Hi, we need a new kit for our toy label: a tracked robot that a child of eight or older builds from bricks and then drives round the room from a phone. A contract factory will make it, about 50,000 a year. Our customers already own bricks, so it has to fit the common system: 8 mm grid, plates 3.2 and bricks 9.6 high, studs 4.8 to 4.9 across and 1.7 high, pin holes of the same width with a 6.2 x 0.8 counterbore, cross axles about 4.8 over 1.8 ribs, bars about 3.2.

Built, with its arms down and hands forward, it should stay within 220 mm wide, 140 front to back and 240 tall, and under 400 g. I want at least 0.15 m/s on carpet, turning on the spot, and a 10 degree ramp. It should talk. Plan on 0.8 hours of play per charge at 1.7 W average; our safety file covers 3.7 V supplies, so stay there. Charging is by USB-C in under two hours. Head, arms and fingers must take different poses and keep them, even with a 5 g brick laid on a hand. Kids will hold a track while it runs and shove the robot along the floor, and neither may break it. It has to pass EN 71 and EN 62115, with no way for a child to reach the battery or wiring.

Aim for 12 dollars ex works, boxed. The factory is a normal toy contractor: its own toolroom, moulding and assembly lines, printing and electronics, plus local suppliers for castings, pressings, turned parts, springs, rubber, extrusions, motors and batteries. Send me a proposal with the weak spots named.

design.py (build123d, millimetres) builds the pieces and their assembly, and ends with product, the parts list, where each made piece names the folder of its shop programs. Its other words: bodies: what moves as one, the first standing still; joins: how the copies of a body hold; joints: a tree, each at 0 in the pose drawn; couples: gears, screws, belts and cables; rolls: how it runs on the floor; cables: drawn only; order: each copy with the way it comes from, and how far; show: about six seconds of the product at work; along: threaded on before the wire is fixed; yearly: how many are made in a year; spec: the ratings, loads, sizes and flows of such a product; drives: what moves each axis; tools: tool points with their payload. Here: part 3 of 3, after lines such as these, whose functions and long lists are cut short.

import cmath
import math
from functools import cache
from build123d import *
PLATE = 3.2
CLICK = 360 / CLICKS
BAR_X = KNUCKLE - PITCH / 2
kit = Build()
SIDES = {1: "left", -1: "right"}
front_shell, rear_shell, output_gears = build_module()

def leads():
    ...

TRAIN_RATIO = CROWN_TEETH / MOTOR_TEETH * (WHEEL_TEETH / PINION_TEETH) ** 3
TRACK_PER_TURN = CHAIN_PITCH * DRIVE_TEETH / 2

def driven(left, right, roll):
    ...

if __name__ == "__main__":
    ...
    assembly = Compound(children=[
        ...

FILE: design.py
        *kit.copies("Black slope 1x3"),  # Black slope 1x3
        *kit.copies("Black brick 1x2"),  # Black brick 1x2
        *kit.copies("Red corner tile"),  # Red corner tile
        *kit.copies("Black plate 1x1"),  # Black plate 1x1
        *kit.copies("Grey rounded brick"),  # Grey rounded brick
        *kit.copies("Dark grey round brick"),  # Dark grey round brick
        *kit.copies("Red curved slope 1x2"),  # Red curved slope 1x2
        *kit.copies("White plate 1x1"),  # White plate 1x1
        *kit.copies("Red rounded brick"),  # Red rounded brick
        *kit.copies("Black slope 1x4"),  # Black slope 1x4
        *kit.copies("Black plate 1x2"),  # Black plate 1x2
        *kit.copies("Orange round plate"),  # Orange round plate
        *kit.copies("Dark grey collar connector"),  # Dark grey collar connector
        *kit.copies("Black pin"),  # Black pin
        *kit.copies("Blue pin"),  # Blue pin
        *kit.copies("Black beam 4"),  # Black beam 4
        *kit.copies("Black beam 5"),  # Black beam 5
        *kit.copies("Grey stud pin"),  # Grey stud pin
        *kit.copies("Red left wedge"),  # Red left wedge
        *kit.copies("Red waist dome"),  # Red waist dome
        *kit.copies("Black shoulder connector"),  # Black shoulder connector
        *kit.copies("Blue axle pin"),  # Blue axle pin
        *kit.copies("Black elbow connector"),  # Black elbow connector
        *kit.copies("Red fender a"),  # Red fender a
        *kit.copies("Blue stud pin"),  # Blue stud pin
        *kit.copies("Blue long axle pin"),  # Blue long axle pin
        *kit.copies("Black bush"),  # Black bush
        *kit.copies("Red panel b"),  # Red panel b
        *kit.copies("Red right wedge"),  # Red right wedge
        *kit.copies("Red fender b"),  # Red fender b
        *kit.copies("Red panel a"),  # Red panel a
        *kit.copies("Blue axle 3"),  # Blue axle 3
        *kit.copies("Grey elbow connector"),  # Grey elbow connector
        *kit.copies("Grey pin connector"),  # Grey pin connector
        *kit.copies("Black collar connector"),  # Black collar connector
        *kit.copies("Red long panel b"),  # Red long panel b
        *kit.copies("Black plate 2x2"),  # Black plate 2x2
        *kit.copies("White tile 1x2"),  # White tile 1x2
        *kit.copies("Red long panel a"),  # Red long panel a
        *kit.copies("Black t beam"),  # Black t beam
        *kit.copies("Dark grey head beam"),  # Dark grey head beam
        *kit.copies("White jumper plate"),  # White jumper plate
        *kit.copies("Red eye"),  # Red eye
        *kit.copies("Black short pin"),  # Black short pin
        *kit.copies("Black antenna"),  # Black antenna
        *kit.copies("White plate 2x3"),  # White plate 2x3
        *kit.copies("Dark grey plate 1x3"),  # Dark grey plate 1x3
        *kit.copies("White brow"),  # White brow
        *kit.copies("Black plate 2x3"),  # Black plate 2x3
        *kit.copies("Dark grey hinge brick"),  # Dark grey hinge brick
        *kit.copies("Dark grey plate 2x2"),  # Dark grey plate 2x2
        *kit.copies("Black shoulder plate"),  # Black shoulder plate
        *kit.copies("Red curved slope 2x2"),  # Red curved slope 2x2
        *kit.copies("Red brick 1x2"),  # Red brick 1x2
        *kit.copies("Black tile 1x2"),  # Black tile 1x2
        *kit.copies("Dark grey hinge link"),  # Dark grey hinge link
        *kit.copies("Dark grey click pin"),  # Dark grey click pin
        *kit.copies("Grey plate 2x4"),  # Grey plate 2x4
        *kit.copies("Grey upper arm"),  # Grey upper arm
        *kit.copies("Black rounded brick"),  # Black rounded brick
        *kit.copies("Red plate 2x2"),  # Red plate 2x2
        *kit.copies("Red tile 2x2"),  # Red tile 2x2
        *kit.copies("Grey bar plate"),  # Grey bar plate
        *kit.copies("Grey plate 1x2"),  # Grey plate 1x2
        *kit.copies("Red round tile"),  # Red round tile
        *kit.copies("Grey finger"),  # Grey finger
        *kit.copies("Grey axle 5"),  # Grey axle 5
        *kit.copies("Grey half bush"),  # Grey half bush
        *kit.copies("Shield gear"),  # Shield gear
        *kit.copies("Red dish"),  # Red dish
        *kit.copies("Black gear 12"),  # Black gear 12
        *kit.copies("Dark grey gun bracket"),  # Dark grey gun bracket
        *kit.copies("Red pin connector"),  # Red pin connector
    ])

product = {
    "name": "Tracked brick-built RC robot toy",
    "yearly": 50000,
    "pieces": kit.pieces,
    "bodies": kit.bodies,
    "joins": kit.joins,
    "joints": kit.joints,
    "couples": kit.couples,
    # 4400 rpm without load and 4.3 mN m at stall, through 37.5:1 at 65%; at the rated torque it runs a quarter slower, and the 0.4 A limit sets the peak
    "drives": [{"joint": f"{side} track drive", "by": [f"Motor can-{k}", f"Motor shaft-{k}"], "rated": 0.025, "peak": 0.078, "speed": round(4400 * 6 / TRAIN_RATIO), "brake": False} for k, side in enumerate(SIDES.values(), 1)],
    "rolls": {"along": [0, -1, 0], "wheels": []},
    # Cell rail: 3.7 V from the cell, 1.2 A with both motors stalled and the speaker at full voice, on the 2 A "cell" plug. The slide switch turns on a MOSFET that feeds all the rest, so it also stops the drives.
    # Logic rail: 3.0 V, 30 mA, from the regulator on the board, for the radio module.
    # Left and right motor: one bridge each of the DRV8833, limited to 0.4 A, and a resettable fuse (holds 0.2 A, opens at 0.4 A) that opens on a blocked track; a red and a black lead to its plug.
    # Speaker: 8 ohm, 0.33 A at its peaks, from the PAM8302A, a red and a black lead to its plug.
    # Charging: 5 V on the USB socket, 0.32 A through the MCP73831 into the cell. The 5 V turns the MOSFET off, so the charge ends whatever the switch's place; the lamp burns red until then.
    "cables": leads(),
    "tools": [{"on": f"Grey bar plate-{k}", "at": list((place * Pos(BAR_X, 0, PLATE / 2)).position), "payload_kg": 0.005} for k, place in enumerate(kit.places["Grey bar plate"], 1)],
    "order": kit.steps,
    "show": [
        {"move": driven(1, 1, TRACK_PER_TURN), "seconds": 1.5, "steady": True},
        {"move": {"neck": 45, "left shoulder": 40, "right shoulder": 60, "left arm spread": 2 * CLICK, "right arm spread": CLICK}, "seconds": 1},
        {"move": {"neck": -45, "left arm twist": 60, "right arm twist": 20, "left elbow": CLICK, "right elbow": -2 * CLICK, "shield": 360, **{f"{side} finger {k}": -70 for side in SIDES.values() for k in (1, 2, 3)}}, "seconds": 1.2},
        {"move": {joint["name"]: 0 for joint in kit.joints if "holds_by" in joint}, "seconds": 1},
        {"move": driven(0, 0, 0), "seconds": 1.5, "steady": True},
    ],
    "spec": {"grams": 330, "volts": 3.7, "watts": 1.7, "run_hours": 0.8, "use": "toy"},
}
